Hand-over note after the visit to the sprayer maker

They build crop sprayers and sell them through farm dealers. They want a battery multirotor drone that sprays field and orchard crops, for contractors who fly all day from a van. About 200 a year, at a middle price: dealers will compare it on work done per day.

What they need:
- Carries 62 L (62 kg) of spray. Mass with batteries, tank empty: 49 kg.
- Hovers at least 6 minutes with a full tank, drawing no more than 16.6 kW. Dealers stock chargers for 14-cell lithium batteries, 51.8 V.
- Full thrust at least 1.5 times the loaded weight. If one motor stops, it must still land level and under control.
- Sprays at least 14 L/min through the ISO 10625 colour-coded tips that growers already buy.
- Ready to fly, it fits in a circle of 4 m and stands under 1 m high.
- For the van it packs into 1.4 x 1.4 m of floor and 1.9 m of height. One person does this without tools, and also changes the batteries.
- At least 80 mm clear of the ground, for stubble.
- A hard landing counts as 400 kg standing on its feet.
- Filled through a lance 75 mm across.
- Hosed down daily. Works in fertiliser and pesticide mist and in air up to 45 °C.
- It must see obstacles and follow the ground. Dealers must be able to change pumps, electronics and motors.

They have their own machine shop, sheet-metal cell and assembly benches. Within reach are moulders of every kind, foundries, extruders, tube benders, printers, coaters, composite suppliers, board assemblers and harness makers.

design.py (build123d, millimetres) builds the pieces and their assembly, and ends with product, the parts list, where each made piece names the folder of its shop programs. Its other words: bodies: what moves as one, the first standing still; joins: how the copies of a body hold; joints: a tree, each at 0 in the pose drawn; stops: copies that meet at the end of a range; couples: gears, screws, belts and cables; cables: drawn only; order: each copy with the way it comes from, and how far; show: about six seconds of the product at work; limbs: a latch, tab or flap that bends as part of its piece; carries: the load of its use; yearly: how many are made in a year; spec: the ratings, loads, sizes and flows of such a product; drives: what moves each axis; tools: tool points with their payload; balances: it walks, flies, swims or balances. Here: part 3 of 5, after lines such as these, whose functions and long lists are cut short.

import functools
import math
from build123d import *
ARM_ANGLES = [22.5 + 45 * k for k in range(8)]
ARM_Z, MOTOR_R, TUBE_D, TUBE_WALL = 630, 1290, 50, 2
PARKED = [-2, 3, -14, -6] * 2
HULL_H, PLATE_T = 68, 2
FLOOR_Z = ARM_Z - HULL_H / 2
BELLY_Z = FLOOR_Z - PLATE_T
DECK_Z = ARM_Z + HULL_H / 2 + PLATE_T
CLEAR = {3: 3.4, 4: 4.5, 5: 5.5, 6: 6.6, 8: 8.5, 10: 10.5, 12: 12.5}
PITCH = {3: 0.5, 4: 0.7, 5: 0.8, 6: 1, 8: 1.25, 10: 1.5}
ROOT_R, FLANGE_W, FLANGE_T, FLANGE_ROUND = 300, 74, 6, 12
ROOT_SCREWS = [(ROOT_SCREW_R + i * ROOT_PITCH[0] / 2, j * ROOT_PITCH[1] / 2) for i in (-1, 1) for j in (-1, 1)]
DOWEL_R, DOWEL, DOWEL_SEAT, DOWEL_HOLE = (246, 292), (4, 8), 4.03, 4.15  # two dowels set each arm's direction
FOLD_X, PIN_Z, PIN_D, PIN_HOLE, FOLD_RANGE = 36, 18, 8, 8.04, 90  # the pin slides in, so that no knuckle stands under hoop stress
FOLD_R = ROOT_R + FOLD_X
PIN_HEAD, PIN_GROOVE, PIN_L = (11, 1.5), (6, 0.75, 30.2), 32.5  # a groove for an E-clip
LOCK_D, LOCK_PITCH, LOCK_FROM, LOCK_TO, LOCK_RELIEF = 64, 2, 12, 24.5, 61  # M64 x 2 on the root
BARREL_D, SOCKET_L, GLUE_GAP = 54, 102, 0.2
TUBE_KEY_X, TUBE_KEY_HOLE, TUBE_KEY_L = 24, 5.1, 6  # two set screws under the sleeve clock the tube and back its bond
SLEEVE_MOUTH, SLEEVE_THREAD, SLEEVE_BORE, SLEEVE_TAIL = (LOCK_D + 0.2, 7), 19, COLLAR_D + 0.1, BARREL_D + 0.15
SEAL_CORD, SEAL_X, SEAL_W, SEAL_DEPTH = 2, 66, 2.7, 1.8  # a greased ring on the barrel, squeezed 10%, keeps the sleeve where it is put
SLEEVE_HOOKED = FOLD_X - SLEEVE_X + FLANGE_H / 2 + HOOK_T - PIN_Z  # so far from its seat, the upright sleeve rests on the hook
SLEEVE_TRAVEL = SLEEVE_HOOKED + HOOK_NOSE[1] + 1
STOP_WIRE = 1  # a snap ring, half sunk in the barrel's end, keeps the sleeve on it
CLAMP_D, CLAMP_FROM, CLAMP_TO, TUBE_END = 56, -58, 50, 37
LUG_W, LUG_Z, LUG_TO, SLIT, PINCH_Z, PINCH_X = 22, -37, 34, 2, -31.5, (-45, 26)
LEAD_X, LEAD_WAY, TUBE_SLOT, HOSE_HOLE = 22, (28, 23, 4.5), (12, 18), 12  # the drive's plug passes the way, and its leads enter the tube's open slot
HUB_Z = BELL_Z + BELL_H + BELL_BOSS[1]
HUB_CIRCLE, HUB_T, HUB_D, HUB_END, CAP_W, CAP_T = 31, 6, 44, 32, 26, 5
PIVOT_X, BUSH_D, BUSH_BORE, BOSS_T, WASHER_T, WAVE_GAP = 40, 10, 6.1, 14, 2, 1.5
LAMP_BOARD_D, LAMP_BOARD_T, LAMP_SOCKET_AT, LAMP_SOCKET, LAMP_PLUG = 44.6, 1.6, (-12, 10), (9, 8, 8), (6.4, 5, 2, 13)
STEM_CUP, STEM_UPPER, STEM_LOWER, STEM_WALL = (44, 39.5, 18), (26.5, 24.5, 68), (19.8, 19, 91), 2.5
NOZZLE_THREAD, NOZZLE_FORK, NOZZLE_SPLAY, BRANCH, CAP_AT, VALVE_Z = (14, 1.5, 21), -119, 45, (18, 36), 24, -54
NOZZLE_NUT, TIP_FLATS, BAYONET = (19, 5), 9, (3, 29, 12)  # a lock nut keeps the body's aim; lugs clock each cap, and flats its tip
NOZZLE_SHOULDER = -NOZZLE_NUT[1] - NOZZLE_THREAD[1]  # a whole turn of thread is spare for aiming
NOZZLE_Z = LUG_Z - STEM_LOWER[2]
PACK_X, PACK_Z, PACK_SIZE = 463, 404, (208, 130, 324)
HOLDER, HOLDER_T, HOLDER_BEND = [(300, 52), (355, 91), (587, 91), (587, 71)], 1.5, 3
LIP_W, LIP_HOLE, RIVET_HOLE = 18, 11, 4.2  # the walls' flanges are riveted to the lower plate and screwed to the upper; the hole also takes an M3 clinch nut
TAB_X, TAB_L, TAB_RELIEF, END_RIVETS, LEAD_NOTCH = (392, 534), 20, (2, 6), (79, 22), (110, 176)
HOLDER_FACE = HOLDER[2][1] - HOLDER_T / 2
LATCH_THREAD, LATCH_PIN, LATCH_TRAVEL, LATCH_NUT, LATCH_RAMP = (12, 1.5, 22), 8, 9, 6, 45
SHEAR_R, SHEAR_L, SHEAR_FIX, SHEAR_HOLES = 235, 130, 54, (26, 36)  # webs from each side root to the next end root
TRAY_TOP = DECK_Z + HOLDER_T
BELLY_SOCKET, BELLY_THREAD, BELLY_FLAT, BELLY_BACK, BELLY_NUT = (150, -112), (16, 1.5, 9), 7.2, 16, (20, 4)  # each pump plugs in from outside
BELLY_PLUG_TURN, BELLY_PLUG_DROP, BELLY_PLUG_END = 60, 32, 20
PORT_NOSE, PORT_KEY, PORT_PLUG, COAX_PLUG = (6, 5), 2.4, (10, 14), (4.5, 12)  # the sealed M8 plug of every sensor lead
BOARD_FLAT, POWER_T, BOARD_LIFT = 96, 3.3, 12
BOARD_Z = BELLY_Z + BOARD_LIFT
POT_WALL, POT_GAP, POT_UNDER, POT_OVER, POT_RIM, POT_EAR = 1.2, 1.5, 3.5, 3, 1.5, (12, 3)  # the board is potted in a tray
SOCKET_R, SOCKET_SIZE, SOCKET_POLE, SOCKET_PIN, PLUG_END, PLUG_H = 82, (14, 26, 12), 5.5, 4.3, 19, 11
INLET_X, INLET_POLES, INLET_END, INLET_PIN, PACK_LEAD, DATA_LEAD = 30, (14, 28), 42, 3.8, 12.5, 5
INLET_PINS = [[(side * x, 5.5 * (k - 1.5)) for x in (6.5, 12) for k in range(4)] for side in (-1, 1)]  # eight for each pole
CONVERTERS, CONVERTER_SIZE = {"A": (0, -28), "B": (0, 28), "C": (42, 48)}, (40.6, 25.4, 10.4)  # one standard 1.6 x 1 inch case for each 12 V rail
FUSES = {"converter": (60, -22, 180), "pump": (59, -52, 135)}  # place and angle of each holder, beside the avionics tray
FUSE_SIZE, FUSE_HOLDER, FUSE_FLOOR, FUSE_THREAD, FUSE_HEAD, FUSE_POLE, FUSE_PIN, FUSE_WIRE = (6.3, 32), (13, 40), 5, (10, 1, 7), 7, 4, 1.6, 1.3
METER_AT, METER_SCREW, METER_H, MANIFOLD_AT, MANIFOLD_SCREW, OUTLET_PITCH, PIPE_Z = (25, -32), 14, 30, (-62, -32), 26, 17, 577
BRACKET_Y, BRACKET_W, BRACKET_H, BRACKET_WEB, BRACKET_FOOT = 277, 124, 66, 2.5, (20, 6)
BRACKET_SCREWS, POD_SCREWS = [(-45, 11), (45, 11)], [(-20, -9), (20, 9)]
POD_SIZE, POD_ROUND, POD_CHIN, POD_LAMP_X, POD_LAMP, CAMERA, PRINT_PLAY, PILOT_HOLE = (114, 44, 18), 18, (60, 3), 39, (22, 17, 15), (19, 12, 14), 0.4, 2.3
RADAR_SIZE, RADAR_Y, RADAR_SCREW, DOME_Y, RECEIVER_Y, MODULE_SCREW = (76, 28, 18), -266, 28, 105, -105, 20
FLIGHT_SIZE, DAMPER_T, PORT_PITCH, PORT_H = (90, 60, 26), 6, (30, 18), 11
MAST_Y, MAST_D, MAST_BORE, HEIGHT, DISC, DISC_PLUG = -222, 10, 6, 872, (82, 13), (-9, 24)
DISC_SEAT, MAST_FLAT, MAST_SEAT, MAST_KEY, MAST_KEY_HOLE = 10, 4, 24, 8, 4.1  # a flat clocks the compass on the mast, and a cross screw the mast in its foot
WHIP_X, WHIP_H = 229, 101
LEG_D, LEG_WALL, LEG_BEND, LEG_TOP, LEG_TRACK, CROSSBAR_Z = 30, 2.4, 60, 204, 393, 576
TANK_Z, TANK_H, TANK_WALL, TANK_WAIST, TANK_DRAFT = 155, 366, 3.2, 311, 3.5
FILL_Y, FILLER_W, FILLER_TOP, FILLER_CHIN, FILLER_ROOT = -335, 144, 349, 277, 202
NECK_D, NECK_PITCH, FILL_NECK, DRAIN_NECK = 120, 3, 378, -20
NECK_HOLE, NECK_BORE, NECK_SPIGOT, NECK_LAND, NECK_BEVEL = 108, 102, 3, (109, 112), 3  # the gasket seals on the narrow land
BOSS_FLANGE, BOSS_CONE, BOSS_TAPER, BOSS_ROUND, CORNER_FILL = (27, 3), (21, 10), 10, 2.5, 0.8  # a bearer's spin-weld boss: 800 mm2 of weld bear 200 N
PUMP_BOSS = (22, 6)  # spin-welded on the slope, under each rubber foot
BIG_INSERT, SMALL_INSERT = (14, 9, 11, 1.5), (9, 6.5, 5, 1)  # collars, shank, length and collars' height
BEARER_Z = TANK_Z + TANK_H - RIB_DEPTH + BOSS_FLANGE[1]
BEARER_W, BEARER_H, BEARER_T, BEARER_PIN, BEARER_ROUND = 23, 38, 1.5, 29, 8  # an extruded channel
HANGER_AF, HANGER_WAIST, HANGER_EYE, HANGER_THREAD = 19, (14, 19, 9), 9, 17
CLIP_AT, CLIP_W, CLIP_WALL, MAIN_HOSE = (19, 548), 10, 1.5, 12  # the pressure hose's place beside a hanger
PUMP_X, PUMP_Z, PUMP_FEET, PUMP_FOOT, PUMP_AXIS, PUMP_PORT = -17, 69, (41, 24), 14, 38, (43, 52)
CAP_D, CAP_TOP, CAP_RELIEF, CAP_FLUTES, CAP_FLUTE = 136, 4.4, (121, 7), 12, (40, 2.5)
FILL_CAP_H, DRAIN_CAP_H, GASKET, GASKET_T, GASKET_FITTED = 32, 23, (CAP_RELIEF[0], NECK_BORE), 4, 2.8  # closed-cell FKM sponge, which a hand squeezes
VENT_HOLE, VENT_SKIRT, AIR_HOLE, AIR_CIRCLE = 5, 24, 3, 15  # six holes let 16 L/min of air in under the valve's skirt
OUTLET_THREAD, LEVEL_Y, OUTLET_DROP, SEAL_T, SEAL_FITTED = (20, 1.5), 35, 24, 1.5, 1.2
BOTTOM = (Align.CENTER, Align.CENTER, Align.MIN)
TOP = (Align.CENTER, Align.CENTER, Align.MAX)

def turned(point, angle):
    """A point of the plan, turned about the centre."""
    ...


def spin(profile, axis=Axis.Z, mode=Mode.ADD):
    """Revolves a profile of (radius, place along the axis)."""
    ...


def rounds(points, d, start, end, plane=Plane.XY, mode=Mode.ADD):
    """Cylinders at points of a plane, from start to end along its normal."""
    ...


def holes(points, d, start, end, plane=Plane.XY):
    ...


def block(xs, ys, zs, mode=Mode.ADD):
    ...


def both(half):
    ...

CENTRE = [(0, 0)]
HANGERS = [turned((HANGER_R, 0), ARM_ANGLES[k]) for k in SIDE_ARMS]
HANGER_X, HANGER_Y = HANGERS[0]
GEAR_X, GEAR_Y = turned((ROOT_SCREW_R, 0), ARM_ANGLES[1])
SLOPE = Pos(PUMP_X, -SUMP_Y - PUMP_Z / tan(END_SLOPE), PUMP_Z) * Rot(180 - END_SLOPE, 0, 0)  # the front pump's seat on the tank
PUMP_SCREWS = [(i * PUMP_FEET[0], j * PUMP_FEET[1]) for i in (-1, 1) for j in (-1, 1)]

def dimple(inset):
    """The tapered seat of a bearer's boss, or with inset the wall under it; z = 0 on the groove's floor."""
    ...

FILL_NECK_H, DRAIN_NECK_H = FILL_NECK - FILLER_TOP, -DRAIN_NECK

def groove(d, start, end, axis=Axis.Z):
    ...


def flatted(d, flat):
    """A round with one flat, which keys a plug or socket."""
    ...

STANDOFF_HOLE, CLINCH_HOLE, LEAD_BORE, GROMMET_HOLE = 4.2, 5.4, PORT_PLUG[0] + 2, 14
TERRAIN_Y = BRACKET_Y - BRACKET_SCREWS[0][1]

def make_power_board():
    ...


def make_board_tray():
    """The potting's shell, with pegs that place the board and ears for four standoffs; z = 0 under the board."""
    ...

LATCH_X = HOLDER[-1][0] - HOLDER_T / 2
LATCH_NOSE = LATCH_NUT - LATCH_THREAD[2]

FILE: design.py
def plug_spigot():
    """A drive plug's nose; one cut corner keys it."""
    x, y = SOCKET_SIZE[0] / 2 - 2, SOCKET_SIZE[1] / 2 - 2
    with BuildSketch() as spigot:
        Polygon((-x, -y), (x, -y), (x, y - 3), (x - 3, y), (-x, y), align=None)
    return spigot.sketch


SOCKET_FLOOR = 5


@functools.cache
def make_drive_socket():
    """An upright socket for power and throttle that stands out of the potting; z = 0 on the board."""
    with BuildPart() as socket:
        Box(*SOCKET_SIZE, align=BOTTOM)
        with BuildSketch(Plane.XY.offset(SOCKET_FLOOR)):
            add(plug_spigot())
        extrude(amount=SOCKET_SIZE[2], mode=Mode.SUBTRACT)
        rounds([(0, y) for y in both(SOCKET_POLE)], SOCKET_PIN - 0.3, -POWER_T - 1, 0)
    return socket.part


@functools.cache
def make_drive_plug():
    """Moulded at a right angle on the controller's leads, with a seal and a latch."""
    with BuildPart() as plug:
        with BuildSketch(Plane.XY.offset(SOCKET_FLOOR)):
            add(plug_spigot())
        extrude(amount=SOCKET_SIZE[2] - SOCKET_FLOOR)
        block((-SOCKET_SIZE[0] / 2, PLUG_END), both(SOCKET_SIZE[1] / 2 - 1), (SOCKET_SIZE[2], SOCKET_SIZE[2] + PLUG_H))
    return plug.part


INLET_SIZE = (32, 24, INLET_POLES[1] + 9)


@functools.cache
def make_pack_inlet():
    """A mated two-pole connector, one pole over the other."""
    with BuildPart() as inlet:
        Box(*INLET_SIZE, align=BOTTOM)
        rounds([(0, z) for z in INLET_POLES], 16, INLET_SIZE[0] / 2, INLET_END, Plane.YZ)
        rounds(INLET_PINS[0] + INLET_PINS[1], INLET_PIN - 0.3, -POWER_T - 1, 0)
    return inlet.part

@functools.cache
def make_foot_contact():
    """From the bus to the cartridge's lower end, which the cap's spring presses on it; z = 0 on the board."""
    with BuildPart() as contact:
        rounds([(-FUSE_POLE, 0)], FUSE_WIRE, -POWER_T - 1, FUSE_FLOOR)
        block((-FUSE_POLE, FUSE_POLE / 2), both(FUSE_WIRE), (FUSE_FLOOR - 0.5, FUSE_FLOOR))
    return contact.part


@functools.cache
def make_side_contact():
    """From the cartridge's upper ferrule to the load; z = 0 on the board."""
    top = FUSE_HOLDER[1] - FUSE_THREAD[2]
    with BuildPart() as contact:
        rounds([(FUSE_POLE, 0)], FUSE_WIRE, -POWER_T - 1, top)
        block((FUSE_POLE / 2, FUSE_POLE), both(FUSE_WIRE), (top - 1, top))
        holes(CENTRE, FUSE_SIZE[0], 0, top)
    return contact.part


@functools.cache
def make_fuse_holder():
    """Upright, with its cap well over the potting; z = 0 on the board."""
    d, high = FUSE_HOLDER
    with BuildPart() as holder:
        rounds(CENTRE, d, 0, high)
        holes(CENTRE, FUSE_SIZE[0] + 0.2, FUSE_FLOOR, high)
        holes(CENTRE, FUSE_THREAD[0], high - FUSE_THREAD[2], high)
        add([make_foot_contact(), make_side_contact()], mode=Mode.SUBTRACT)
    return holder.part


@functools.cache
def make_fuse_cap():
    """z = 0 on the holder's rim."""
    with BuildPart() as cap:
        rounds(CENTRE, FUSE_HOLDER[0], 0, FUSE_HEAD)
        rounds(CENTRE, FUSE_THREAD[0], 1 - FUSE_THREAD[2], 0)
        holes(CENTRE, FUSE_SIZE[0] + 0.2, -FUSE_THREAD[2], FUSE_FLOOR + FUSE_SIZE[1] - FUSE_HOLDER[1])
        block(both(FUSE_HOLDER[0]), both(0.6), (FUSE_HEAD - 2, FUSE_HEAD), Mode.SUBTRACT)
    return cap.part


@functools.cache
def make_fuse():
    d, long = FUSE_SIZE
    with BuildPart() as fuse:
        rounds(CENTRE, d, 0, long)
        groove(d - 0.4, 6, long - 6)
    return fuse.part


BELLY_NOSE = (10, 8)


@functools.cache
def make_belly_socket():
    """Set in from inside, so that its lead to the board passes no hole; z = 0 under the lower plate."""
    d, _, long = BELLY_THREAD
    with BuildPart() as socket:
        spin([(0, PLATE_T), (d / 2 + 2, PLATE_T), (d / 2 + 2, PLATE_T + 3), (6, PLATE_T + 3), (6, BELLY_BACK), (0, BELLY_BACK)])
        with BuildSketch(Plane.XY.offset(-long)):
            add(flatted(d, BELLY_FLAT))
        extrude(amount=long + PLATE_T)
        with BuildSketch(Plane.XY.offset(-long)):
            add(flatted(BELLY_NOSE[0], BELLY_NOSE[0] / 2 - 1))
        extrude(amount=BELLY_NOSE[1], mode=Mode.SUBTRACT)
    return socket.part


@functools.cache
def make_belly_nut():
    with BuildPart() as nut:
        with BuildSketch():
            RegularPolygon(BELLY_NUT[0] / 2, 6, major_radius=False)
            Circle(BELLY_THREAD[0] / 2, mode=Mode.SUBTRACT)
        extrude(amount=-BELLY_NUT[1])
    return nut.part


@functools.cache
def make_pump_plug():
    """Moulded at a right angle on the pump's lead, with a locking ring; z = 0 under the lower plate."""
    mouth = -BELLY_THREAD[2]
    with BuildPart() as plug:
        with BuildSketch(Plane.XY.offset(mouth)):
            add(flatted(BELLY_NOSE[0], BELLY_NOSE[0] / 2 - 1))
        extrude(amount=BELLY_NOSE[1] - 0.5)
        rounds(CENTRE, 15, mouth - 11, mouth)
        rounds(CENTRE, 12, -BELLY_PLUG_DROP - 5, mouth)
        rounds([(0, -BELLY_PLUG_DROP)], 8, 0, BELLY_PLUG_END, Plane.YZ)
    return plug.part


@functools.cache
def port_nose(extra=0):
    """A sensor plug's keyed nose, or with extra depth its socket; z = 0 on the unit's face."""
    with BuildPart() as nose:
        with BuildSketch():
            add(flatted(PORT_NOSE[0], PORT_KEY))
        extrude(amount=-PORT_NOSE[1] - extra)
    return nose.part


def sockets(*places):
    add([place * port_nose(0.5) for place in places], mode=Mode.SUBTRACT)


@functools.cache
def make_sensor_plug():
    d, long = PORT_PLUG
    with BuildPart() as plug:
        spin([(0, 0), (d / 2, 0), (d / 2, long - 4), (d / 2 - 1.5, long), (0, long)])
        add(port_nose())
    return plug.part


@functools.cache
def make_coax_plug():
    """Slim enough to pass the deck and the antenna's nut."""
    with BuildPart() as plug:
        rounds(CENTRE, COAX_PLUG[0], 0, COAX_PLUG[1])
        rounds(CENTRE, 3, -3, 0)
    return plug.part


def lamp_plug_body(mode=Mode.ADD):
    wide, deep, low, high = LAMP_PLUG
    block(both(wide / 2), both(deep / 2), (low, high), mode)
    block(both(1), (0, LAMP_SOCKET[1] / 2 - 1), (low, high), mode)  # its key, inside the socket's closed wall


@functools.cache
def make_lamp_socket():  # on the board's back
    with BuildPart() as socket:
        Box(*LAMP_SOCKET, align=BOTTOM)
        lamp_plug_body(Mode.SUBTRACT)
    return socket.part


@functools.cache
def make_lamp_plug():
    with BuildPart() as plug:
        lamp_plug_body()
    return plug.part


def make_potting():
    """Poured round the board; only the sealed sockets, the fuse holders and the tops of the potted converters stand out of it."""
    with BuildPart() as resin:
        with BuildSketch(Plane.XY.offset(-POT_UNDER)):
            RegularPolygon(BOARD_FLAT + POT_GAP, 8, major_radius=False)
        extrude(amount=POT_UNDER + POWER_T + POT_OVER)
        add([make_power_board(), make_board_tray()], mode=Mode.SUBTRACT)
        with Locations([(*at, POWER_T) for at in CONVERTERS.values()]):
            Box(*CONVERTER_SIZE, align=BOTTOM, mode=Mode.SUBTRACT)
        add([Pos(0, 0, -BOARD_Z) * place * part for places, part in ((SOCKETS, make_drive_socket()), (INLETS, make_pack_inlet()), *[(FUSE_HOLDERS, make()) for make in (make_fuse_holder, make_foot_contact, make_side_contact)])
             for place in places], mode=Mode.SUBTRACT)
    return resin.solids().sort_by(SortBy.VOLUME)[-1]


def housing(size, corner, edge=2):
    """A sealed module's case, standing on z = 0."""
    with BuildSketch() as plan:
        RectangleRounded(size[0], size[1], corner)
    with BuildPart(mode=Mode.PRIVATE) as case:
        extrude(plan.sketch, size[2])
        fillet(case.edges().group_by(Axis.Z)[-1], edge)
    add(case.part)


def port(size, angle, across, z):
    """A socket in the side of a module that looks along the angle, so far to the left of that side's middle."""
    return Rot(0, 0, angle) * Pos(size[angle // 90 % 2] / 2, across, z) * Rot(0, 90, 0)


FLIGHT_PORTS = {name: port(FLIGHT_SIZE, angle, step * PORT_PITCH[1 - angle // 90 % 2], PORT_H) for name, angle, step in (
    ("flight 1", 0, -1), ("right pack", 0, 0), ("rear radar", 0, 1), ("upper radar", 90, -1), ("radar supply", 90, 0), ("flight 2", 90, 1),
    ("terrain radar", 180, -1), ("level", 180, 0), ("left pack", 180, 1), ("satellite", 270, -1), ("radio", 270, 0), ("front radar", 270, 1))}


def make_flight_controller():
    with BuildPart() as unit:
        housing(FLIGHT_SIZE, 5)
        with Locations((0, 0, FLIGHT_SIZE[2])):
            with GridLocations(7, 1, 9, 1):
                Box(3, FLIGHT_SIZE[1] - 14, 3, align=TOP, mode=Mode.SUBTRACT)
        sockets(*FLIGHT_PORTS.values())
    return unit.part


MODULE_SCREWS = [(x, 0) for x in both(MODULE_SCREW)]
RECEIVER_SIZE, DOME, RADIO_PORT = (62, 42, 18), (76, 48), 9
RADIO_PORTS = {"link": port(RECEIVER_SIZE, 270, 0, RADIO_PORT), "video": port(RECEIVER_SIZE, 0, -RADIO_PORT, RADIO_PORT)}
COAX_PORTS = [port(RECEIVER_SIZE, 0, RADIO_PORT, RADIO_PORT), port(RECEIVER_SIZE, 180, -RADIO_PORT, RADIO_PORT)]
DOME_PORT = Pos(DOME[0] / 2, 0, DAMPER_T + PORT_H) * Rot(0, 90, 0)
BACK_PORT = Rot(180, 0, 0)  # in the middle of a lamp's, camera's or radar's back


def make_receiver():
    with BuildPart() as unit:
        housing(RECEIVER_SIZE, 4)
        sockets(*RADIO_PORTS.values())
        add([place * make_coax_plug() for place in COAX_PORTS], mode=Mode.SUBTRACT)
        holes(MODULE_SCREWS, 3, 0, 8)
    return unit.part


def make_upper_radar():  # under the canopy's crown
    with BuildPart() as unit:
        rounds(CENTRE, DOME[0], 0, DOME[1])
        fillet(unit.edges().sort_by(Axis.Z)[-1], 16)
        sockets(DOME_PORT)
        holes(MODULE_SCREWS, 3, 0, 8)
    return unit.part


@functools.cache
def make_obstacle_radar():
    with BuildPart() as unit:
        housing(RADAR_SIZE, 4, 3)
        holes(POD_SCREWS, 3, 0, 8)
        sockets(BACK_PORT)
        holes([(x, RADAR_SIZE[2] / 2) for x in both(RADAR_SCREW)], 3, RADAR_SIZE[1] / 2 - 8, RADAR_SIZE[1] / 2, Plane.XZ)
    return unit.part


TERRAIN_EAR = 4


def make_terrain_radar():
    with BuildPart() as unit:
        block(both(36), (-5, 64), (-20, 0))
        fillet(unit.edges().filter_by(Axis.Z), 5)
        block(both(52), both(5), (-TERRAIN_EAR, 0))
        holes([(x, 0) for x, _ in BRACKET_SCREWS], CLEAR[4], -TERRAIN_EAR, 0)
        sockets(Pos())
    return unit.part


def make_camera():
    with BuildPart() as camera:
        block(both(CAMERA[0] / 2), both(CAMERA[0] / 2), (0, CAMERA[2]))
        rounds(CENTRE, CAMERA[1], 0, POD_SIZE[2] - 0.5)
        holes(CENTRE, CAMERA[1] - 4, POD_SIZE[2] - 1.5, POD_SIZE[2])
        sockets(BACK_PORT)
    return camera.part


@functools.cache
def make_night_lamp():
    with BuildPart() as lamp:
        rounds(CENTRE, POD_LAMP[1], 0, POD_SIZE[2] + 3)
        fillet(lamp.edges().sort_by(Axis.Z)[-1], 5)
        rounds(CENTRE, POD_LAMP[0], 0, POD_LAMP[2])
        sockets(BACK_PORT)
    return lamp.part


def make_satellite_antenna():
    with BuildPart() as disc:
        rounds(CENTRE, DISC[0], 0, DISC[1])
        fillet(disc.edges().filter_by(GeomType.CIRCLE), 4)
        rounds([DISC_PLUG], 8, -6, 0)
        with BuildSketch():
            Circle(MAST_D / 2 + 0.05)
            with Locations((0, -MAST_FLAT - 0.05 - MAST_D / 2)):
                Rectangle(MAST_D, MAST_D, mode=Mode.SUBTRACT)
        extrude(amount=DISC_SEAT, mode=Mode.SUBTRACT)
    return disc.part


def make_antenna_plug():
    """Keyed; z = 0 under the disc."""
    with BuildPart() as plug:
        spin([(4, -1), (5, -1), (5, -9), (3, -14), (0, -14), (0, -6), (4, -6)])
    return plug.part


@functools.cache
def make_link_antenna():
    """A rubber-covered whip on its stud."""
    with BuildPart() as whip:
        spin([(0, -9), (3, -9), (3, 0), (5.5, 0), (5.5, 55), (3.5, 78), (3, WHIP_H - 2), (1.5, WHIP_H), (0, WHIP_H)])
    return whip.part


PUMP_SHAFT, PUMP_ROTOR = (8, -56, 44), (30, -48, -8)


@functools.cache
def make_pump():
    """Motor, head with both ports and pressure switch, on four rubber feet; z = 0 on the tank, the head toward +y."""
    along = Plane((0, 0, PUMP_AXIS), x_dir=(1, 0, 0), z_dir=(0, 1, 0))
    with BuildPart() as pump:
        rounds(CENTRE, 56, -62, 8, along)
        fillet(pump.edges().sort_by(Axis.Y)[0], 6)
        rounds(CENTRE, 62, 8, 30, along)
        with BuildSketch(along.offset(30)):
            RectangleRounded(58, 60, 14)
        extrude(amount=34)
        with BuildSketch(along.offset(64)):
            RectangleRounded(32, 36, 6)
        extrude(amount=14)
        rounds([(i * 22, j * 23) for i in (-1, 1) for j in (-1, 1)], 7, 64, 67, along)
        rounds([(x, 24) for x in both(20)], 6, 4, 30, along)  # tie screws
        for x in (-12, -4, 4, 12):  # ribs on the head
            block((x - 1, x + 1), (32, 62), (PUMP_AXIS, PUMP_AXIS + 32.5))
        rounds([(PUMP_PORT[1], PUMP_AXIS)], 17, *both(PUMP_PORT[0]), Plane.YZ)
        for y in both(PUMP_FEET[1]):
            block(both(PUMP_FEET[0]), (y - 8, y + 8), (PUMP_BOSS[1], 12))
        rounds(PUMP_SCREWS, *PUMP_BOSS, PUMP_FOOT)
        holes(PUMP_SCREWS, CLEAR[4], 0, PUMP_FOOT)
        for side in (1, -1):
            holes([(PUMP_PORT[1], PUMP_AXIS)], 12, side * (PUMP_PORT[0] - 12), side * PUMP_PORT[0], Plane.YZ)
        holes([(PUMP_PORT[1], PUMP_AXIS)], 8, *both(PUMP_PORT[0]), Plane.YZ)
        holes(CENTRE, PUMP_SHAFT[0] + 0.1, PUMP_SHAFT[1] - 0.1, PUMP_SHAFT[2] + 0.1, along)
        holes(CENTRE, PUMP_ROTOR[0] + 1, PUMP_ROTOR[1] - 0.5, PUMP_ROTOR[2] + 0.5, along)
        holes(CENTRE, 30, 14, 30, along)
        holes(CENTRE, 5, -62, 0, along)
    return pump.part


@functools.cache
def make_pump_rotor():
    """The shaft with its magnets and the eccentric that works the diaphragm."""
    with BuildPart() as rotor:
        rounds(CENTRE, *PUMP_SHAFT)
        rounds(CENTRE, *PUMP_ROTOR)
        rounds([(2, 0)], 24, 16, 28)
    return rotor.part


METER_END, MANIFOLD_END, MANIFOLD_SIDE = 28, 44, 16
METER_PORT, LEVEL_PORT = port((36, 40), 270, 8, -8), Pos(0, 0, -13) * BACK_PORT
OUTLETS = [(k - 1.5) * OUTLET_PITCH for k in range(4)]


@functools.cache
def make_flow_meter():
    pipe = PIPE_Z - BELLY_Z
    with BuildPart() as meter:
        block(both(18), both(20), (-METER_H, 0))
        fillet(meter.edges().filter_by(Axis.Z), 6)
        rounds([(0, pipe)], 18, *both(METER_END), Plane.YZ)
        holes([(0, pipe)], 9, *both(METER_END), Plane.YZ)
        holes([(0, y) for y in both(METER_SCREW)], CLEAR[4], -METER_H, 0)
        sockets(METER_PORT)
    return meter.part


@functools.cache
def make_manifold():
    pipe = PIPE_Z - BELLY_Z
    with BuildPart() as manifold:
        block(both(36), both(9), (pipe - 9, 0))
        rounds([(0, pipe)], 17, 0, MANIFOLD_END, Plane.YZ)
        rounds([(x, pipe) for x in OUTLETS], 14, 0, MANIFOLD_SIDE, Plane.XZ)
        holes([(0, pipe)], 9, -31, MANIFOLD_END, Plane.YZ)
        holes([(x, pipe) for x in OUTLETS], 6, 0, MANIFOLD_SIDE, Plane.XZ)
        holes([(x, 0) for x in both(MANIFOLD_SCREW)], 4, -8, 0)
    return manifold.part


TEE_END = 16


def make_outlet_tee():
    """A bulkhead tee; z = 0 under the drain cap."""
    with BuildPart() as tee:
        rounds(CENTRE, OUTLET_THREAD[0], -SEAL_FITTED, CAP_TOP + 10)
        with BuildSketch(Plane.XY.offset(-SEAL_FITTED)):
            RegularPolygon(13.5, 6, major_radius=False)
        extrude(amount=-5)
        rounds(CENTRE, 18, -OUTLET_DROP, 0)
        rounds([(0, -OUTLET_DROP)], 17, *both(TEE_END), Plane.YZ)
        holes(CENTRE, 12, -OUTLET_DROP, CAP_TOP + 10)
        holes([(0, -OUTLET_DROP)], 10, *both(TEE_END), Plane.YZ)
    return tee.part


def make_strainer():
    """A mesh basket whose threaded foot is the tee's nut."""
    with BuildPart() as strainer:
        spin([(OUTLET_THREAD[0] / 2, 0), (19, 0), (19, 30), (0, 30), (0, 28), (17, 28), (17, 9), (OUTLET_THREAD[0] / 2, 9)])
        with PolarLocations(18, 8):
            with Locations((0, 0, 18)):
                Box(6, 8, 16, mode=Mode.SUBTRACT)
    return strainer.part


def make_level_switch():
    """Its lead is unplugged at the stem, like the tee's two hoses, before the drain cap is turned."""
    with BuildPart() as switch:
        spin([(0, -13), (5, -13), (5, 0), (9, 0), (9, 4), (4, 4), (4, 12), (12, 12), (12, 34), (4, 34), (4, 42), (0, 42)])
        sockets(LEVEL_PORT)
    return switch.part


def make_vent_valve():
    """An umbrella whose skirt lies inside the cap, over the air holes: air comes in, and liquid presses it shut."""
    r = VENT_HOLE / 2
    with BuildPart() as valve:
        spin([(0, -3), (r - 0.5, -3), (r + 0.8, 0), (r, 0), (r, CAP_TOP), (VENT_SKIRT / 2, CAP_TOP), (VENT_SKIRT / 2, CAP_TOP + 0.5), (r, CAP_TOP + 2), (0, CAP_TOP + 2)])
    return valve.part


def flat_seal(bore, outside):
    with BuildPart() as washer:
        rounds(CENTRE, outside, 0, SEAL_T)
        holes(CENTRE, bore, 0, SEAL_T)
    return washer.part


def make_tee_seal():
    return flat_seal(OUTLET_THREAD[0] + 0.2, 27)


def make_switch_seal():
    return flat_seal(10.2, 18)


@functools.cache
def make_hose_clip():
    """Snaps on a hanger, and holds the pressure hose across it."""
    with BuildPart() as clip:
        with BuildSketch():
            Circle(HANGER_WAIST[0] / 2 + CLIP_WALL)
            with Locations((0, CLIP_AT[0] / 2)):
                Rectangle(CLIP_W / 2, CLIP_AT[0])
            Circle(HANGER_WAIST[0] / 2, mode=Mode.SUBTRACT)
        extrude(amount=CLIP_W / 2, both=True)
        rounds([(CLIP_AT[0], 0)], MAIN_HOSE + 2 * CLIP_WALL, *both(CLIP_W / 2), Plane.YZ)
        holes([(CLIP_AT[0], 0)], MAIN_HOSE, *both(CLIP_W / 2), Plane.YZ)
        block(both(0.35 * HANGER_WAIST[0]), (-HANGER_AF, 0), both(CLIP_W), Mode.SUBTRACT)
    return clip.part


@functools.cache
def make_edge_guard():
    """Keeps the pack's leads off the plate; y = 0 on the notch's edge."""
    length = both(LEAD_NOTCH[0] / 2 - 7)
    with BuildPart() as guard:
        block(length, (-2, 1), (-1, PLATE_T + 1))
        block(length, (-2, 0), (0, PLATE_T), Mode.SUBTRACT)
    return guard.part


@functools.cache
def make_grommet():
    with BuildPart() as grommet:
        spin([(5.2, -2), (GROMMET_HOLE / 2, -2), (7.7, 0), (GROMMET_HOLE / 2, 0), (GROMMET_HOLE / 2, PLATE_T), (8.5, PLATE_T), (8, PLATE_T + 2), (5.2, PLATE_T + 2)])
    return grommet.part


def lead_bush(hole, bore, grip):
    """A barbed rubber bush that keeps a hose off a hard edge; z = 0 under its flange."""
    r, tip = hole / 2, -grip - 1.5
    with BuildPart() as bush:
        spin([(bore / 2, tip), (r - 0.3, tip), (r + 0.6, -grip), (r, -grip), (r, 0), (r + 1.5, 0), (r + 1.5, 1), (bore / 2, 1)])
    return bush.part


@functools.cache
def make_hose_bush():
    return lead_bush(HOSE_HOLE, 9.5, -LUG_Z - TUBE_D / 2 + TUBE_WALL + 0.8)


def spool(size, top):
    """The outside of a brass insert with a collar at each end."""
    collar, shank, length, height = size
    with BuildPart() as insert:
        rounds(CENTRE, collar, top - length, top)
        groove(shank, top - length + height, top - height)
    return insert.part


@functools.cache
def make_hanger_boss():
    """Moulded round its insert, and spun into its seat until cone and flange are welded; z = 0 at the tank's face."""
    with BuildPart() as boss:
        add(dimple(0))
        rounds(CENTRE, BOSS_FLANGE[0], 0, BOSS_FLANGE[1])
        add(spool(BIG_INSERT, BOSS_FLANGE[1]), mode=Mode.SUBTRACT)
    return boss.part


@functools.cache
def make_pump_boss():
    with BuildPart() as boss:
        rounds(CENTRE, PUMP_BOSS[0], 0, PUMP_BOSS[1])
        add(spool(SMALL_INSERT, PUMP_BOSS[1]), mode=Mode.SUBTRACT)
    return boss.part


def boss_insert(size, top, thread):
    with BuildPart() as insert:
        add(spool(size, top))
        holes(CENTRE, thread, top - size[2], top)
    return insert.part


@functools.cache
def make_hanger_insert():
    return boss_insert(BIG_INSERT, BOSS_FLANGE[1], 6)


@functools.cache
def make_pump_insert():
    return boss_insert(SMALL_INSERT, PUMP_BOSS[1], 4)


@functools.cache
def make_lock_ring():
    with BuildPart() as ring:
        Torus((BARREL_D + SEAL_CORD) / 2, SEAL_CORD / 2)
    return ring.part


@functools.cache
def make_stop_ring():
    with BuildPart() as ring:
        Torus(BARREL_D / 2, STOP_WIRE / 2)
        block((0, BARREL_D), both(1.5), both(STOP_WIRE), Mode.SUBTRACT)
    return ring.part


@functools.cache
def make_hinge_pin():
    """z = 0 under its head."""
    d, wide, start = PIN_GROOVE
    with BuildPart() as pin:
        spin([(0, PIN_HEAD[1]), (PIN_HEAD[0] / 2, PIN_HEAD[1]), (PIN_HEAD[0] / 2, 0), *shank(PIN_D, PIN_L)])
        groove(d, -start - wide, -start)
    return pin.part


@functools.cache
def make_pin_clip():
    with BuildPart() as clip:
        rounds(CENTRE, 12, 0, 0.7)
        holes(CENTRE, PIN_GROOVE[0], 0, 0.7)
        block((0, 6), both(2.6), (0, 0.7), Mode.SUBTRACT)
    return clip.part


@functools.cache
def make_root_dowel():
    with BuildPart() as pin:
        rounds(CENTRE, DOWEL[0], 0, DOWEL[1])
        chamfer(pin.edges().filter_by(GeomType.CIRCLE), 0.4)
    return pin.part


@functools.cache
def washer(bore, outside, thickness):
    with BuildPart() as ring:
        rounds(CENTRE, outside, 0, thickness)
        holes(CENTRE, bore, 0, thickness)
    return ring.part


@functools.cache
def rivet(grip):
    """4 mm, as set."""
    with BuildPart() as part:
        spin([(0, 2.4), (2.2, 1.7), (3.5, 0), (2, 0), (2, -grip), (3.5, -grip), (2.2, -grip - 1.7), (0, -grip - 2.4)])
    return part.part


@functools.cache
def make_standoff():
    with BuildPart() as standoff:
        rounds(CENTRE, STANDOFF_HOLE, 0, BOARD_LIFT)
        holes(CENTRE, 3, 0, BOARD_LIFT)
    return standoff.part


@functools.cache
def clinch_nut(d):
    hole, body, high = {3: (RIVET_HOLE, 6.3, 1.5), 4: (CLINCH_HOLE, 7.9, 2)}[d]
    with BuildPart() as nut:
        spin([(d / 2, -0.9), (hole / 2, -0.9), (hole / 2, 0), (body / 2, 0), (body / 2, high), (d / 2, high)])
    return nut.part


# ================================================================ screws and nuts
CAP_HEADS = {3: (5.5, 2.5), 4: (7, 3), 5: (8.5, 4), 6: (10, 5), 8: (13, 6)}
BUTTON_HEADS = {3: (5.7, 1.65, 2), 4: (7.6, 2.2, 2.5), 5: (9.5, 2.75, 3), 6: (10.5, 3.3, 4)}


def shank(d, length, top=0):
    return [(d / 2, top), (d / 2, 0.12 * d - length), (0.38 * d, -length), (0, -length)]


def screw(profile, key, depth):
    top = profile[0][1]
    with BuildPart() as part:
        spin(profile)
        with BuildSketch(Plane.XY.offset(top)):
            RegularPolygon(key / 2, 6, major_radius=False)
        extrude(amount=-depth, mode=Mode.SUBTRACT)
    return part.part


@functools.cache
def cap_screw(d, length):
    head, key = CAP_HEADS[d]
    return screw([(0, d), (0.45 * head, d), (head / 2, 0.9 * d), (head / 2, 0), *shank(d, length)], key, 0.55 * d)


@functools.cache
def button_screw(d, length):
    head, high, key = BUTTON_HEADS[d]
    return screw([(0, high), (0.24 * head, high), (0.45 * head, 0.4 * high), (head / 2, 0.15 * high), (head / 2, 0), *shank(d, length)], key, 0.55 * high)


@functools.cache
def make_blade_screw():
    return screw([(0, 0), (6.7, 0), *shank(6, 30, -3.7)], 4, 2.5)


@functools.cache
def set_screw(d, length):
    return screw([(0, 0), *shank(d, length)], d / 2, 0.45 * d)


@functools.cache
def make_lock_nut():
    with BuildPart() as nut:
        with BuildSketch():
            RegularPolygon(5, 6, major_radius=False)
        extrude(amount=5.2)
        rounds(CENTRE, 9, 0, 7)
        holes(CENTRE, 6, 0, 7)
    return nut.part


@functools.cache
def tapping_screw(length):
    with BuildPart() as part:
        spin([(0, 2.4), (1.8, 2.4), (2.75, 1.4), (2.75, 0), (1.45, 0), (1.45, 2.3 - length), (0.3, -length), (0, -length)])
        with Locations((0, 0, 2.4)):
            Box(3, 0.7, 1.3, align=TOP, mode=Mode.SUBTRACT)
            Box(0.7, 3, 1.3, align=TOP, mode=Mode.SUBTRACT)
    return part.part


@functools.cache
def thin_nut(d):
    flats, high = {6: (10, 3), 10: (16, 5), 12: (18, LATCH_NUT)}[d]
    with BuildPart() as nut:
        with BuildSketch():
            RegularPolygon(flats / 2, 6, major_radius=False)
            Circle(d / 2, mode=Mode.SUBTRACT)
        extrude(amount=high)
    return nut.part


# ================================================================ places
UNDER = Rot(180, 0, 0)
TO_FRONT, TO_REAR, OUTWARD = Rot(90, 0, 0), Rot(-90, 0, 0), Rot(0, 90, 0)
HALVES = [Rot(0, 0, 0), Rot(0, 0, 180)]
ARMS = [Rot(0, 0, a) * Pos(0, 0, ARM_Z) for a in ARM_ANGLES]
PINS = [arm * Pos(FOLD_R, 0, PIN_Z) * (TO_FRONT if k % 2 else TO_REAR) for k, arm in enumerate(ARMS)]  # z toward the head, on the side arms away from the packs
MOTORS = [arm * Pos(MOTOR_R, 0, 0) for arm in ARMS]
ROTORS = [motor * Rot(0, 0, 90 + a) for motor, a in zip(MOTORS, PARKED)]
BLADE_Z = WASHER_T + BOSS_T / 2
BLADES = [rotor * half * Pos(PIVOT_X, 0, HUB_Z + HUB_T + BLADE_Z) for rotor in ROTORS for half in HALVES]
LAMPS = [motor * Pos(CLAMP_TO, 0, 0) * OUTWARD * Rot(0, 0, 90) for motor in MOTORS]
NOZZLES = [motor * Pos(0, 0, NOZZLE_Z) for motor in MOTORS]
SOCKETS = [Rot(0, 0, a) * Pos(SOCKET_R, 0, BOARD_Z + POWER_T) for a in ARM_ANGLES]
INLETS = [half * Pos(INLET_X, 0, BOARD_Z + POWER_T) for half in HALVES]
FUSE_HOLDERS = [half * Pos(x, y, BOARD_Z + POWER_T) * Rot(0, 0, angle) for x, y, angle in FUSES.values() for half in HALVES]
BELLY_SOCKETS = [half * Pos(*BELLY_SOCKET, BELLY_Z) * Rot(0, 0, BELLY_PLUG_TURN) for half in HALVES]
CATCHES = [arm * Pos(ROOT_R, 0, -HULL_H / 2) for arm in ARMS]
COVERS = [Pos(side * PACK_X, -HOLDER_FACE, ARM_Z) for side in (1, -1)]
LAMP_SOCKETS = [lamp * Pos(*LAMP_SOCKET_AT, -LAMP_BOARD_T) * UNDER for lamp in LAMPS]
WEBS = [Rot(0, 0, 45 + 90 * k) * Pos(SHEAR_R, 0, ARM_Z) for k in range(4)]
EYES = [Pos(x, y, BEARER_Z + BEARER_PIN) * (TO_REAR if y < 0 else TO_FRONT) for x, y in HANGERS]  # z toward the centre
JOINERS = [half * Pos(0, -GEAR_Y, CROSSBAR_Z) for half in HALVES]
PACKS = [Pos(side * PACK_X, 0, PACK_Z) for side in (1, -1)]
LATCHES = [half * Pos(LATCH_X, 0, ARM_Z) * OUTWARD for half in HALVES]
BRACKETS = [half * Pos(0, -BRACKET_Y, FLOOR_Z) for half in HALVES]
PODS = [half * Pos(0, -BRACKET_Y, ARM_Z) * TO_FRONT for half in HALVES]
PUMPS = [half * Pos(0, 0, TANK_Z) * SLOPE for half in HALVES]
GEAR_CLAMPS = [Pos(x, y, CROSSBAR_Z) for x in both(GEAR_X) for y in both(GEAR_Y)]
FILL_CAP = Pos(0, FILL_Y, TANK_Z + FILL_NECK + GASKET_FITTED + CAP_TOP) * UNDER
DRAIN_CAP = Pos(0, 0, TANK_Z + DRAIN_NECK - GASKET_FITTED - CAP_TOP)
FLIGHT, RADIO, UPPER_RADAR, TERRAIN = Pos(0, 0, TRAY_TOP + DAMPER_T), Pos(0, RECEIVER_Y, TRAY_TOP), Pos(0, DOME_Y, TRAY_TOP), Pos(0, TERRAIN_Y, BELLY_Z)
FRONT_RADAR = Pos(0, RADAR_Y + RADAR_SIZE[2] / 2, DECK_Z + RADAR_SIZE[1] / 2) * TO_FRONT
NIGHT_LAMPS, METERS = [PODS[0] * Pos(x, 0, 0) for x in both(POD_LAMP_X)], [half * Pos(*METER_AT, BELLY_Z) for half in HALVES]
LEVEL_SWITCH = DRAIN_CAP * Pos(0, LEVEL_Y, CAP_TOP + SEAL_FITTED)
PORTS = {  # each sensor plug's unit and place
    **{name: ("Flight controller-1", FLIGHT * place) for name, place in FLIGHT_PORTS.items()}, **{name: ("Receiver-1", RADIO * place) for name, place in RADIO_PORTS.items()},
    **{unit: (unit, place) for unit, place in (
        ("Camera-1", PODS[0] * BACK_PORT), ("Night lamp-1", NIGHT_LAMPS[0] * BACK_PORT), ("Night lamp-2", NIGHT_LAMPS[1] * BACK_PORT), ("Obstacle radar-1", FRONT_RADAR * BACK_PORT),
        ("Obstacle radar-2", PODS[1] * BACK_PORT), ("Upper radar-1", UPPER_RADAR * DOME_PORT), ("Terrain radar-1", TERRAIN), ("Flow meter-1", METERS[0] * METER_PORT),
        ("Flow meter-2", METERS[1] * METER_PORT), ("Level switch-1", LEVEL_SWITCH * LEVEL_PORT))}}
PLUGS = {name: f"Sensor plug-{n}" for n, name in enumerate(PORTS, 1)}
FRAME_SCREWS = [turned(p, a) for a in ARM_ANGLES for p in ROOT_SCREWS]
GEAR_SCREWS = [p for p in FRAME_SCREWS if abs(abs(p[0]) - GEAR_X) < 1]
HOOKED_SCREWS = [turned(p, a) for a in ARM_ANGLES for p in ROOT_SCREWS[2:]]
CLIP_HANGER = (HANGER_X, -HANGER_Y)
UP, DOWN = (0, 0, 1), (0, 0, -1)
EIGHT = range(1, 9)


def spot(place, point=(0, 0, 0)):
    return [round(v, 3) for v in (place * Pos(*point)).position]


def heading(place, direction):
    return [round(b - a, 5) for a, b in zip((place * Pos()).position, (place * Pos(*direction)).position)]


def copies(name, count, lot=1):
    """The names of the lot-th set of count copies."""
    return [f"{name}-{count * (lot - 1) + n + 1}" for n in range(count)]


def blade_copies(k):
    """Neighbours turn opposite ways."""
    return copies("CCW blade" if k % 2 else "CW blade", 2, (k + 1) // 2)


# ================================================================ pieces
def made(folder, material, finish, **more):
    return {"folder": folder, "material": material, "finish": finish, **more}


def bought(name, finish, material, grams, **more):
    return {"bought": name, "finish": finish, "material": material, "grams": grams, **more}


def thread(male, d, start, end, pitch=None):
    return {"male": male, "d": d, "pitch": pitch or PITCH[d], "from": list(start), "to": list(end)}


def taps(points, d, start, end):
    return [thread(False, d, (x, y, start), (x, y, end)) for x, y in points]


YELLOW, BLACK, GREY, SLATE = (f"{colour} anodised" for colour in ("#f2cf1d", "#1c1c1e", "#55565a", "#38383a"))
DARK, RUBBER, GREEN, NATURAL = "#29292b plastic", "black rubber", "#58c35c plastic", "#dcdcde plastic"
HARD, PLAIN, BENT = "aluminium 7075-T6", "aluminium 6061-T6", "aluminium 5052-H32"
NOZZLE_SET = "twin flat-fan nozzle set with anti-drip valve, quarter-turn caps and 110-02 tips"
MOTOR_KIT = "frameless outer-rotor brushless motor 116 x 16, 36 slots, 42 magnets, 100 rpm/V, 52 V 4500 W"
PUMP_UNIT = "diaphragm pump with brushless motor, driver and lead, 52 V 150 W, 10 L/min open, 8.2 L/min at 5 bar"
HANGER_FITTING, PUMP_FITTING = (f"spin-weld boss of HDPE with a moulded-in, collared brass insert M{d}" for d in (6, 4))
PLUNGER = "spring latch M12 x 1.5 with a guided, ramp-nosed pin 8, stroke 9, 6 to 14 N"
BELLY_PAIR = "sealed, keyed M12 power connector 63 V 16 A with a locking ring: rear-mounted M16 socket with a lead to the board, and angled plug"
LAMP_PAIR = "sealed, keyed two-pole board header and plug, IP67, 2 A"

CARTRIDGE = "ceramic time-lag cartridge fuse 6.3 x 32, {} A, breaking 10 kA at 125 V DC"
CARTRIDGE_HOLDER = "sealed upright board holder for a cartridge of 6.3 x 32, IP67, 250 V 16 A"
DRIVE_PAIR = "sealed, keyed and latching connector pair, two power and two signal poles, IP67, 70 A, 120 A for a minute"

PIECES = {
    "Lower plate": made("lower_plate", HARD, BLACK),
    "Upper plate": made("upper_plate", HARD, BLACK),
    "Root fitting": made("root_fitting", HARD, GREY, threads=[thread(True, LOCK_D, (LOCK_TO, 0, 0), (LOCK_FROM, 0, 0), LOCK_PITCH)]),
    "Arm socket": made("arm_socket", HARD, BLACK),
    "Lock sleeve": made("lock_sleeve", HARD, BLACK, threads=[thread(False, LOCK_D, (SLEEVE_MOUTH[1], 0, 0), (SLEEVE_THREAD, 0, 0), LOCK_PITCH)]),
    "Sleeve catch": made("sleeve_catch", "stainless spring steel 301", "blackened stainless steel", flexible=True),
    "Fold hook": made("fold_hook", HARD, BLACK),
    "Motor clamp": made("motor_clamp", PLAIN, YELLOW),
    "Controller case": made("controller_case", PLAIN, YELLOW),
    "Case lid": made("case_lid", BENT, YELLOW),
    "Motor base": made("motor_base", PLAIN, YELLOW),
    "Motor bell": made("motor_bell", PLAIN, YELLOW),
    "Motor shaft": made("motor_shaft", "stainless steel 420", "stainless steel"),
    "Race spacer": made("race_spacer", PLAIN, "aluminium"),
    "Hub plate": made("hub_plate", HARD, BLACK),
    "Hub cap": made("hub_cap", HARD, BLACK),
    "Blade bush": made("blade_bush", "stainless steel 303", "stainless steel"),
    "Lamp lens": made("lamp_lens", "PC", "#2fc13c plastic"),
    "Lamp board": made("lamp_board", "FR4", "white plastic"),
    "Drop stem": made("drop_stem", "PA6-GF30", DARK, threads=[thread(False, NOZZLE_THREAD[0], (0, 0, -STEM_LOWER[2]), (0, 0, NOZZLE_THREAD[2] - STEM_LOWER[2]), NOZZLE_THREAD[1])]),
    "Spacer": made("spacer", PLAIN, BLACK),
    "Holder side": made("holder_side", BENT, SLATE),
    "Holder end": made("holder_end", HARD, SLATE),
    "Lead cover": made("lead_cover", "PA12", DARK),
    "Pack guide": made("pack_guide", "acetal (POM)", DARK),
    "Shear web": made("shear_web", BENT, BLACK),
    "Avionics tray": made("avionics_tray", BENT, BLACK),
    "Power board": made("power_board", "FR4", "#1d5c33 plastic"),
    "Board tray": made("board_tray", "PA12", DARK),
    "Sensor bracket": made("sensor_bracket", "aluminium 6063-T6", YELLOW),
    "Nose pod": made("nose_pod", "PA12", "#38383b plastic"),
    "Mast foot": made("mast_foot", PLAIN, BLACK),
    "Mast": made("mast", HARD, GREY),
    "Damper pad": made("damper_pad", "foam", RUBBER),
    "Canopy": made("canopy", "ASA", "#f7d921 plastic"),
    "Landing loop": made("landing_loop", PLAIN, "#262627 paint"),
    "Crossbar joiner": made("crossbar_joiner", HARD, BLACK),
    "Gear clamp": made("gear_clamp", PLAIN, BLACK),
    "Tank": made("tank", "HDPE", NATURAL),
    "Fill neck": made("fill_neck", "HDPE", NATURAL, threads=[thread(True, NECK_D, (0, 0, FILL_NECK_H - NECK_BEVEL), (0, 0, 0), NECK_PITCH)]),
    "Drain neck": made("drain_neck", "HDPE", NATURAL, threads=[thread(True, NECK_D, (0, 0, DRAIN_NECK_H - NECK_BEVEL), (0, 0, 0), NECK_PITCH)]),
    "Fill cap": made("fill_cap", "PP", GREEN, threads=[thread(False, NECK_D, (0, 0, FILL_CAP_H), (0, 0, CAP_TOP + CAP_RELIEF[1]), NECK_PITCH)]),
    "Drain cap": made("drain_cap", "PP", GREEN, threads=[thread(False, NECK_D, (0, 0, DRAIN_CAP_H), (0, 0, CAP_TOP + CAP_RELIEF[1]), NECK_PITCH)]),
    "Cap gasket": made("cap_gasket", "foam", RUBBER),
    "Tank hanger": made("tank_hanger", PLAIN, BLACK),
    "Tank bearer": made("tank_bearer", PLAIN, BLACK),
    "Arm tube": bought("carbon fibre tube 50 x 46, cut to 976, slotted and drilled", "#2b2b2d plastic", "carbon fibre", 455),
    "Stator": bought(MOTOR_KIT, "copper", "electrical steel M270-35A", 560),
    "Magnet ring": bought(MOTOR_KIT, "steel", "steel", 215),
    "Bearing inner": {"bought": "BEARING 6902"},
    "Bearing outer": {"bought": "BEARING 6902"},
    "Circlip": bought("circlip DIN 471 15 x 1, stainless", "stainless steel", "stainless spring steel 301", 0.7, flexible=True),
    "Preload washer": bought("bearing preload wave washer 21 x 27 x 0.3, free 2.5, 70 N at 1", "steel", "spring steel", 0.6, flexible=True),
    "Speed controller": bought("sensorless speed controller board 60 V 120 A, coated, with phase sockets, leads and 12 V lamp output", "#1d4a2c plastic", "FR4", 110),
    "Phase plug": bought("three-pole bullet plug 120 A with a sealing rib", RUBBER, "TPE", 9),
    "Lead seal": bought("moulded four-lead seal for a 28 x 23 opening", RUBBER, "rubber EPDM", 2.7),
    "CCW blade": bought("folding propeller blade 37.5 x 12 inch, anticlockwise", "#3b3b3d plastic", "PA6-GF30", 115),
    "CW blade": bought("folding propeller blade 37.5 x 12 inch, clockwise", "#3b3b3d plastic", "PA6-GF30", 115),
    "Blade washer": {"bought": "NYLON M10", "finish": DARK},
    "Wave washer": bought("single-wave spring washer 10.5 x 20 x 0.5, stainless, free 2.3, 90 N at 1.5", "stainless steel", "stainless spring steel 301", 0.9, flexible=True),
    "Nozzle body": bought(NOZZLE_SET, DARK, "PP", 70, threads=[thread(True, NOZZLE_THREAD[0], (0, 0, NOZZLE_THREAD[2]), (0, 0, NOZZLE_SHOULDER), NOZZLE_THREAD[1])]),
    "Nozzle nut": bought("plastic lock nut M14 x 1.5, 19 across flats, 5 high", DARK, "PA6-GF30", 1.1, threads=[thread(False, NOZZLE_THREAD[0], (0, 0, 0), (0, 0, -NOZZLE_NUT[1]), NOZZLE_THREAD[1])]),
    "Nozzle cap": bought(NOZZLE_SET, "#2f3fe0 plastic", "acetal (POM)", 10),
    "Nozzle tip": bought(NOZZLE_SET, "#f2c41d plastic", "acetal (POM)", 2),
    "Pack": bought("lithium battery pack 14S 51.8 V 22 Ah 25C with protection, balancer, thermistor, fuse and a switch that closes only on a matched pack", "#434345 plastic", "PC-ABS", 7500),
    "Pack plug": bought("sealed, keyed anti-spark battery plug with shrouded sockets and a rubber sealing rib, 400 A", "#33507f plastic", "PA6-GF30", 80),
    "Data plug": bought("sealed battery data plug, 4 pins", "#18181a plastic", "PA6-GF30", 10),
    "Latch body": bought(PLUNGER, "stainless steel", "stainless steel 303", 15, threads=[thread(True, LATCH_THREAD[0], (0, 0, LATCH_NOSE), (0, 0, LATCH_NUT), LATCH_THREAD[1])]),
    "Latch pin": bought(PLUNGER, DARK, "stainless steel 303", 19),
    "Drive socket": bought(DRIVE_PAIR, DARK, "PBT-GF30 V0", 11),
    "Drive plug": bought(DRIVE_PAIR, DARK, "PBT-GF30 V0", 11),
    "Pack inlet": bought("sealed two-pole board connector 400 A, mated", DARK, "PBT-GF30 V0", 70),
    "Foot contact": bought(CARTRIDGE_HOLDER, "brass", "brass C260", 0.2),
    "Side contact": bought(CARTRIDGE_HOLDER, "brass", "brass C260", 0.5),
    "Fuse holder": bought(CARTRIDGE_HOLDER, DARK, "PBT-GF30 V0", 6.3, threads=[
        thread(False, FUSE_THREAD[0], (0, 0, FUSE_HOLDER[1]), (0, 0, FUSE_HOLDER[1] - FUSE_THREAD[2]), FUSE_THREAD[1])]),
    "Fuse cap": bought("slotted screw cap for that holder, with contact spring and seal", DARK, "PBT-GF30 V0", 2, threads=[thread(True, FUSE_THREAD[0], (0, 0, 1 - FUSE_THREAD[2]), (0, 0, 0), FUSE_THREAD[1])]),
    "Converter fuse": bought(CARTRIDGE.format(3.15), "white plastic", "ceramic", 2.8),
    "Pump fuse": bought(CARTRIDGE.format(10), "white plastic", "ceramic", 2.8),
    "Belly socket": bought(BELLY_PAIR, DARK, "PBT-GF30 V0", 8, threads=[thread(True, BELLY_THREAD[0], (0, 0, -BELLY_THREAD[2]), (0, 0, PLATE_T), BELLY_THREAD[1])]),
    "Belly nut": bought("plastic lock nut M16 x 1.5, 20 across flats, 4 high", DARK, "PA6-GF30", 0.8, threads=[thread(False, BELLY_THREAD[0], (0, 0, 0), (0, 0, -BELLY_NUT[1]), BELLY_THREAD[1])]),
    "Pump plug": bought(BELLY_PAIR, DARK, "PBT-GF30 V0", 10),
    "Sensor plug": bought("sealed, keyed snap-in M8 plug of 3 to 8 pins, moulded on its lead", DARK, "PBT-GF30", 2.5),
    "Coax plug": bought("snap-in MMCX plug with a sealing boot", DARK, "brass C360", 0.8),
    "Lamp socket": bought(LAMP_PAIR, "white plastic", "PA6", 0.5),
    "Lamp plug": bought(LAMP_PAIR, "white plastic", "PA6", 0.5),
    "Potting": bought("two-part polyurethane potting rubber, 60 Shore A", RUBBER, "rubber", 200),
    "Flight controller": bought("sealed flight controller 12 V 5 W with two supply inputs and a third for its radar sockets, duplicate processors and inertial sensors", "#4a4d52 paint", "aluminium", 160),
    "Receiver": bought("sealed 2.4 GHz control and video radio 12 V 4 W", DARK, "aluminium", 70, threads=taps(MODULE_SCREWS, 3, 0, 8)),
    "Upper radar": bought("sealed all-round radar 12 V 4 W", DARK, "PC", 150, threads=taps(MODULE_SCREWS, 3, 0, 8)),
    "Obstacle radar": bought("sealed obstacle radar 12 V 2 W", DARK, "PC", 55, threads=taps(POD_SCREWS, 3, 0, 8) + [
        thread(False, 3, (x, -RADAR_SIZE[1] / 2, RADAR_SIZE[2] / 2), (x, 8 - RADAR_SIZE[1] / 2, RADAR_SIZE[2] / 2)) for x in both(RADAR_SCREW)]),
    "Terrain radar": bought("sealed terrain radar 12 V 2 W", DARK, "PC", 85),
    "Camera": bought("sealed camera 1920 x 1080, 12 V 2 W", "#1a1a1c plastic", "aluminium", 15),
    "Night lamp": bought("sealed LED lamp 12 V 3 W", "chrome", "aluminium", 14),
    "Satellite antenna": bought("satellite receiver with compass and status lamp, 5 V 0.5 W", "#333335 plastic", "ASA", 60),
    "Antenna plug": bought("sealed, keyed M8 plug, 4 pins", DARK, "PBT-GF30", 4),
    "Link antenna": bought("2.4 GHz whip antenna with an M6 stud and a coaxial lead", "#2e2e2c plastic", "PC", 16, threads=[thread(True, 6, (0, 0, -9), (0, 0, 0))]),
    "Pump": bought(PUMP_UNIT, "#252527 plastic", "PA6-GF30", 480),
    "Pump rotor": bought(PUMP_UNIT, "steel", "steel", 170),
    "Flow meter": bought("turbine flow meter 1 to 12 L/min, 12 V, with 12 mm push-in ports and an M8 socket", DARK, "acetal (POM)", 50),
    "Manifold": bought("push-in manifold, 12 mm to four 8 mm", DARK, "PBT-GF30", 42, threads=taps([(x, 0) for x in both(MANIFOLD_SCREW)], 4, 0, -8)),
    "Outlet tee": bought("bulkhead push-in tee M20 x 1.5 to two 12 mm", DARK, "acetal (POM)", 16, threads=[thread(True, OUTLET_THREAD[0], (0, 0, CAP_TOP + 10), (0, 0, 0), OUTLET_THREAD[1])]),
    "Strainer": bought("suction strainer M20 x 1.5, 50 mesh", "stainless steel", "PP", 14, threads=[thread(False, OUTLET_THREAD[0], (0, 0, 0), (0, 0, 9), OUTLET_THREAD[1])]),
    "Level switch": bought("float level switch M10 with an M8 socket in its stem", "white plastic", "PP", 12, threads=[thread(True, 10, (0, 0, -13), (0, 0, 0))]),
    "Tee seal": bought("flat FKM washer 20 x 27 x 1.5", RUBBER, "rubber FKM", 0.7),
    "Switch seal": bought("flat FKM washer 10 x 18 x 1.5", RUBBER, "rubber FKM", 0.5),
    "Vent valve": bought("umbrella valve 24 mm, inward at 2 mbar, with a slit stem that relieves at 50 mbar", GREEN, "rubber FKM", 1),
    "Hose clip": bought("snap-on nylon clip, 14 mm post to 12 mm hose", DARK, "PA6", 2, flexible=True),
    "Edge guard": bought("rubber edge trim for 2 mm sheet, cut to 96", RUBBER, "rubber EPDM", 1),
    "Grommet": bought("grommet for a 14 mm hole in 2 mm sheet", RUBBER, "rubber EPDM", 1),
    "Hose bush": bought("barbed rubber cable bush 12 x 9.5", RUBBER, "rubber EPDM", 0.9),
    "Hanger boss": bought(HANGER_FITTING, NATURAL, "HDPE", 3.5),
    "Hanger insert": bought(HANGER_FITTING, "brass", "brass C360", 5.6, threads=taps(CENTRE, 6, BOSS_FLANGE[1], BOSS_FLANGE[1] - BIG_INSERT[2])),
    "Pump boss": bought(PUMP_FITTING, DARK, "HDPE", 2),
    "Pump insert": bought(PUMP_FITTING, "brass", "brass C360", 1.4, threads=taps(CENTRE, 4, PUMP_BOSS[1], PUMP_BOSS[1] - SMALL_INSERT[2])),
    "Lock ring": {"bought": f"ORING {BARREL_D}x{SEAL_CORD}"},
    "Stop ring": bought(f"round wire snap ring {STOP_WIRE} mm for a {BARREL_D} mm shaft, stainless", "blackened stainless steel", "stainless spring steel 301", 1, flexible=True),
    "Bearer washer": bought("large washer ISO 7093 M6, stainless", "stainless steel", "stainless steel 304", 2.8),
    "Hinge pin": bought("headed pin 8 h8 x 32.5, grooved for an E-clip", "stainless steel", "stainless steel 420", 13.5),
    "Wall rivet": {"bought": f"RIVET 4x{PLATE_T + HOLDER_T}", "finish": "aluminium"},
    # Screws and nuts are stainless, and their threads get a medium thread locker that is safe on plastics.
    **{name: {"bought": size, "finish": "stainless steel"} for name, size in {
        "Root screw": "ISO7380 M5x10", "Gear screw": "ISO4762 M5x35", "Hanger screw": "ISO4762 M8x25", "Spacer screw": "ISO7380 M4x10",
        "Hook screw": "ISO7380 M5x12", "Root dowel": f"ISO2338 {DOWEL[0]}x{DOWEL[1]}", "Pin clip": f"DIN6799 {PIN_GROOVE[0]}", "Tube screw": f"ISO4026 M5x{TUBE_KEY_L}", "Lid screw": "ISO7380 M3x6",
        "Controller screw": "ISO7380 M3x6", "Cover screw": "TAPPING 2.9x9.5",
        "Bearer screw": "ISO7380 M6x12", "Eye bolt": "ISO4762 M6x35", "Eye nut": "ISO7040 M6", "Joiner screw": "ISO7380 M5x6", "Guide screw": "ISO7380 M5x12",
        "Web nut": "CLINCH M4", "Web screw": "ISO7380 M4x8", "Holder nut": "CLINCH M3", "Holder screw": "ISO7380 M3x6", "Foot screw": "ISO7380 M4x8", "Mast screw": "ISO7380 M4x8",
        "Canopy screw": "ISO7380 M4x12", "Tray screw": "ISO7380 M4x12", "Manifold screw": "ISO7380 M4x8", "Meter screw": "ISO4762 M4x35",
        "Standoff": f"STANDOFF M3x{BOARD_LIFT}", "Clinch nut": "CLINCH M4", "Latch nut": "ISO4035 M12x1.5", "Bracket screw": "ISO7380 M4x8", "Terrain screw": "ISO7380 M4x12",
        "Module screw": "ISO7380 M3x8", "Board screw": "ISO7380 M3x8", "Pod screw": "TAPPING 2.9x13", "Pump screw": "ISO4762 M4x12",
        "Motor screw": "ISO4762 M4x35", "Hub screw": "ISO4762 M4x14", "Stem screw": "ISO4762 M3x25", "Antenna nut": "ISO4035 M6", "Thin nut": "ISO4035 M10"}.items()},
    **{name: {"bought": size, "finish": "blackened stainless steel"} for name, size in {
        "Pinch screw": "ISO4762 M4x20", "Key screw": "ISO7380 M3x6", "Lamp screw": "ISO7380 M3x6", "Catch screw": "ISO7380 M3x6", "Blade screw": "ISO10642 M6x30"}.items()},
}

# ================================================================ bodies, joints and joins
ON_ARM = {
    "Arm socket": 1, "Stop ring": 1, "Arm tube": 1, "Motor clamp": 1, "Pinch screw": 2, "Key screw": 4, "Case lid": 1, "Controller case": 1, "Speed controller": 1,
    "Motor base": 1, "Motor screw": 4, "Stator": 1, "Bearing outer": 2, "Lamp lens": 1, "Lamp board": 1, "Lamp screw": 2,
    "Tube screw": 2, "Lid screw": 2, "Preload washer": 1, "Phase plug": 1, "Lead seal": 1, "Hose bush": 1, "Drop stem": 1, "Stem screw": 2, "Nozzle body": 1, "Nozzle cap": 2, "Nozzle tip": 2,
    "Nozzle nut": 1, "Controller screw": 2, "Lamp socket": 1, "Lamp plug": 1}
ON_ROTOR = {"Motor bell": 1, "Magnet ring": 1, "Motor shaft": 1, "Bearing inner": 2, "Race spacer": 1, "Circlip": 1,
            "Wave washer": 2, "Hub plate": 1, "Hub screw": 4, "Hub cap": 1, "Blade bush": 2, "Blade washer": 4, "Blade screw": 2}
HOVER_TORQUE, PEAK_TORQUE, TOP_RPM, PEAK_THRUST = 6.5, 11, 5000, 245
SPRAY_BAR = 5  # sixteen 110-02 tips then pass 16.3 L/min
UNLOCKED, HOOKED = (travel / LOCK_PITCH * 360 for travel in (SLEEVE_TRAVEL, SLEEVE_HOOKED))
# To fold an arm: hold the catch down for the first two turns, undo the sleeve and slide it out, raise the arm to its stop, and push the sleeve down over the fold hook (lock at HOOKED).
BODIES, JOINTS, LIMBS, COUPLES, STOPS, DRIVES, JOINS = {"frame": ["Lower plate-1"]}, [], [], [], [], [], []
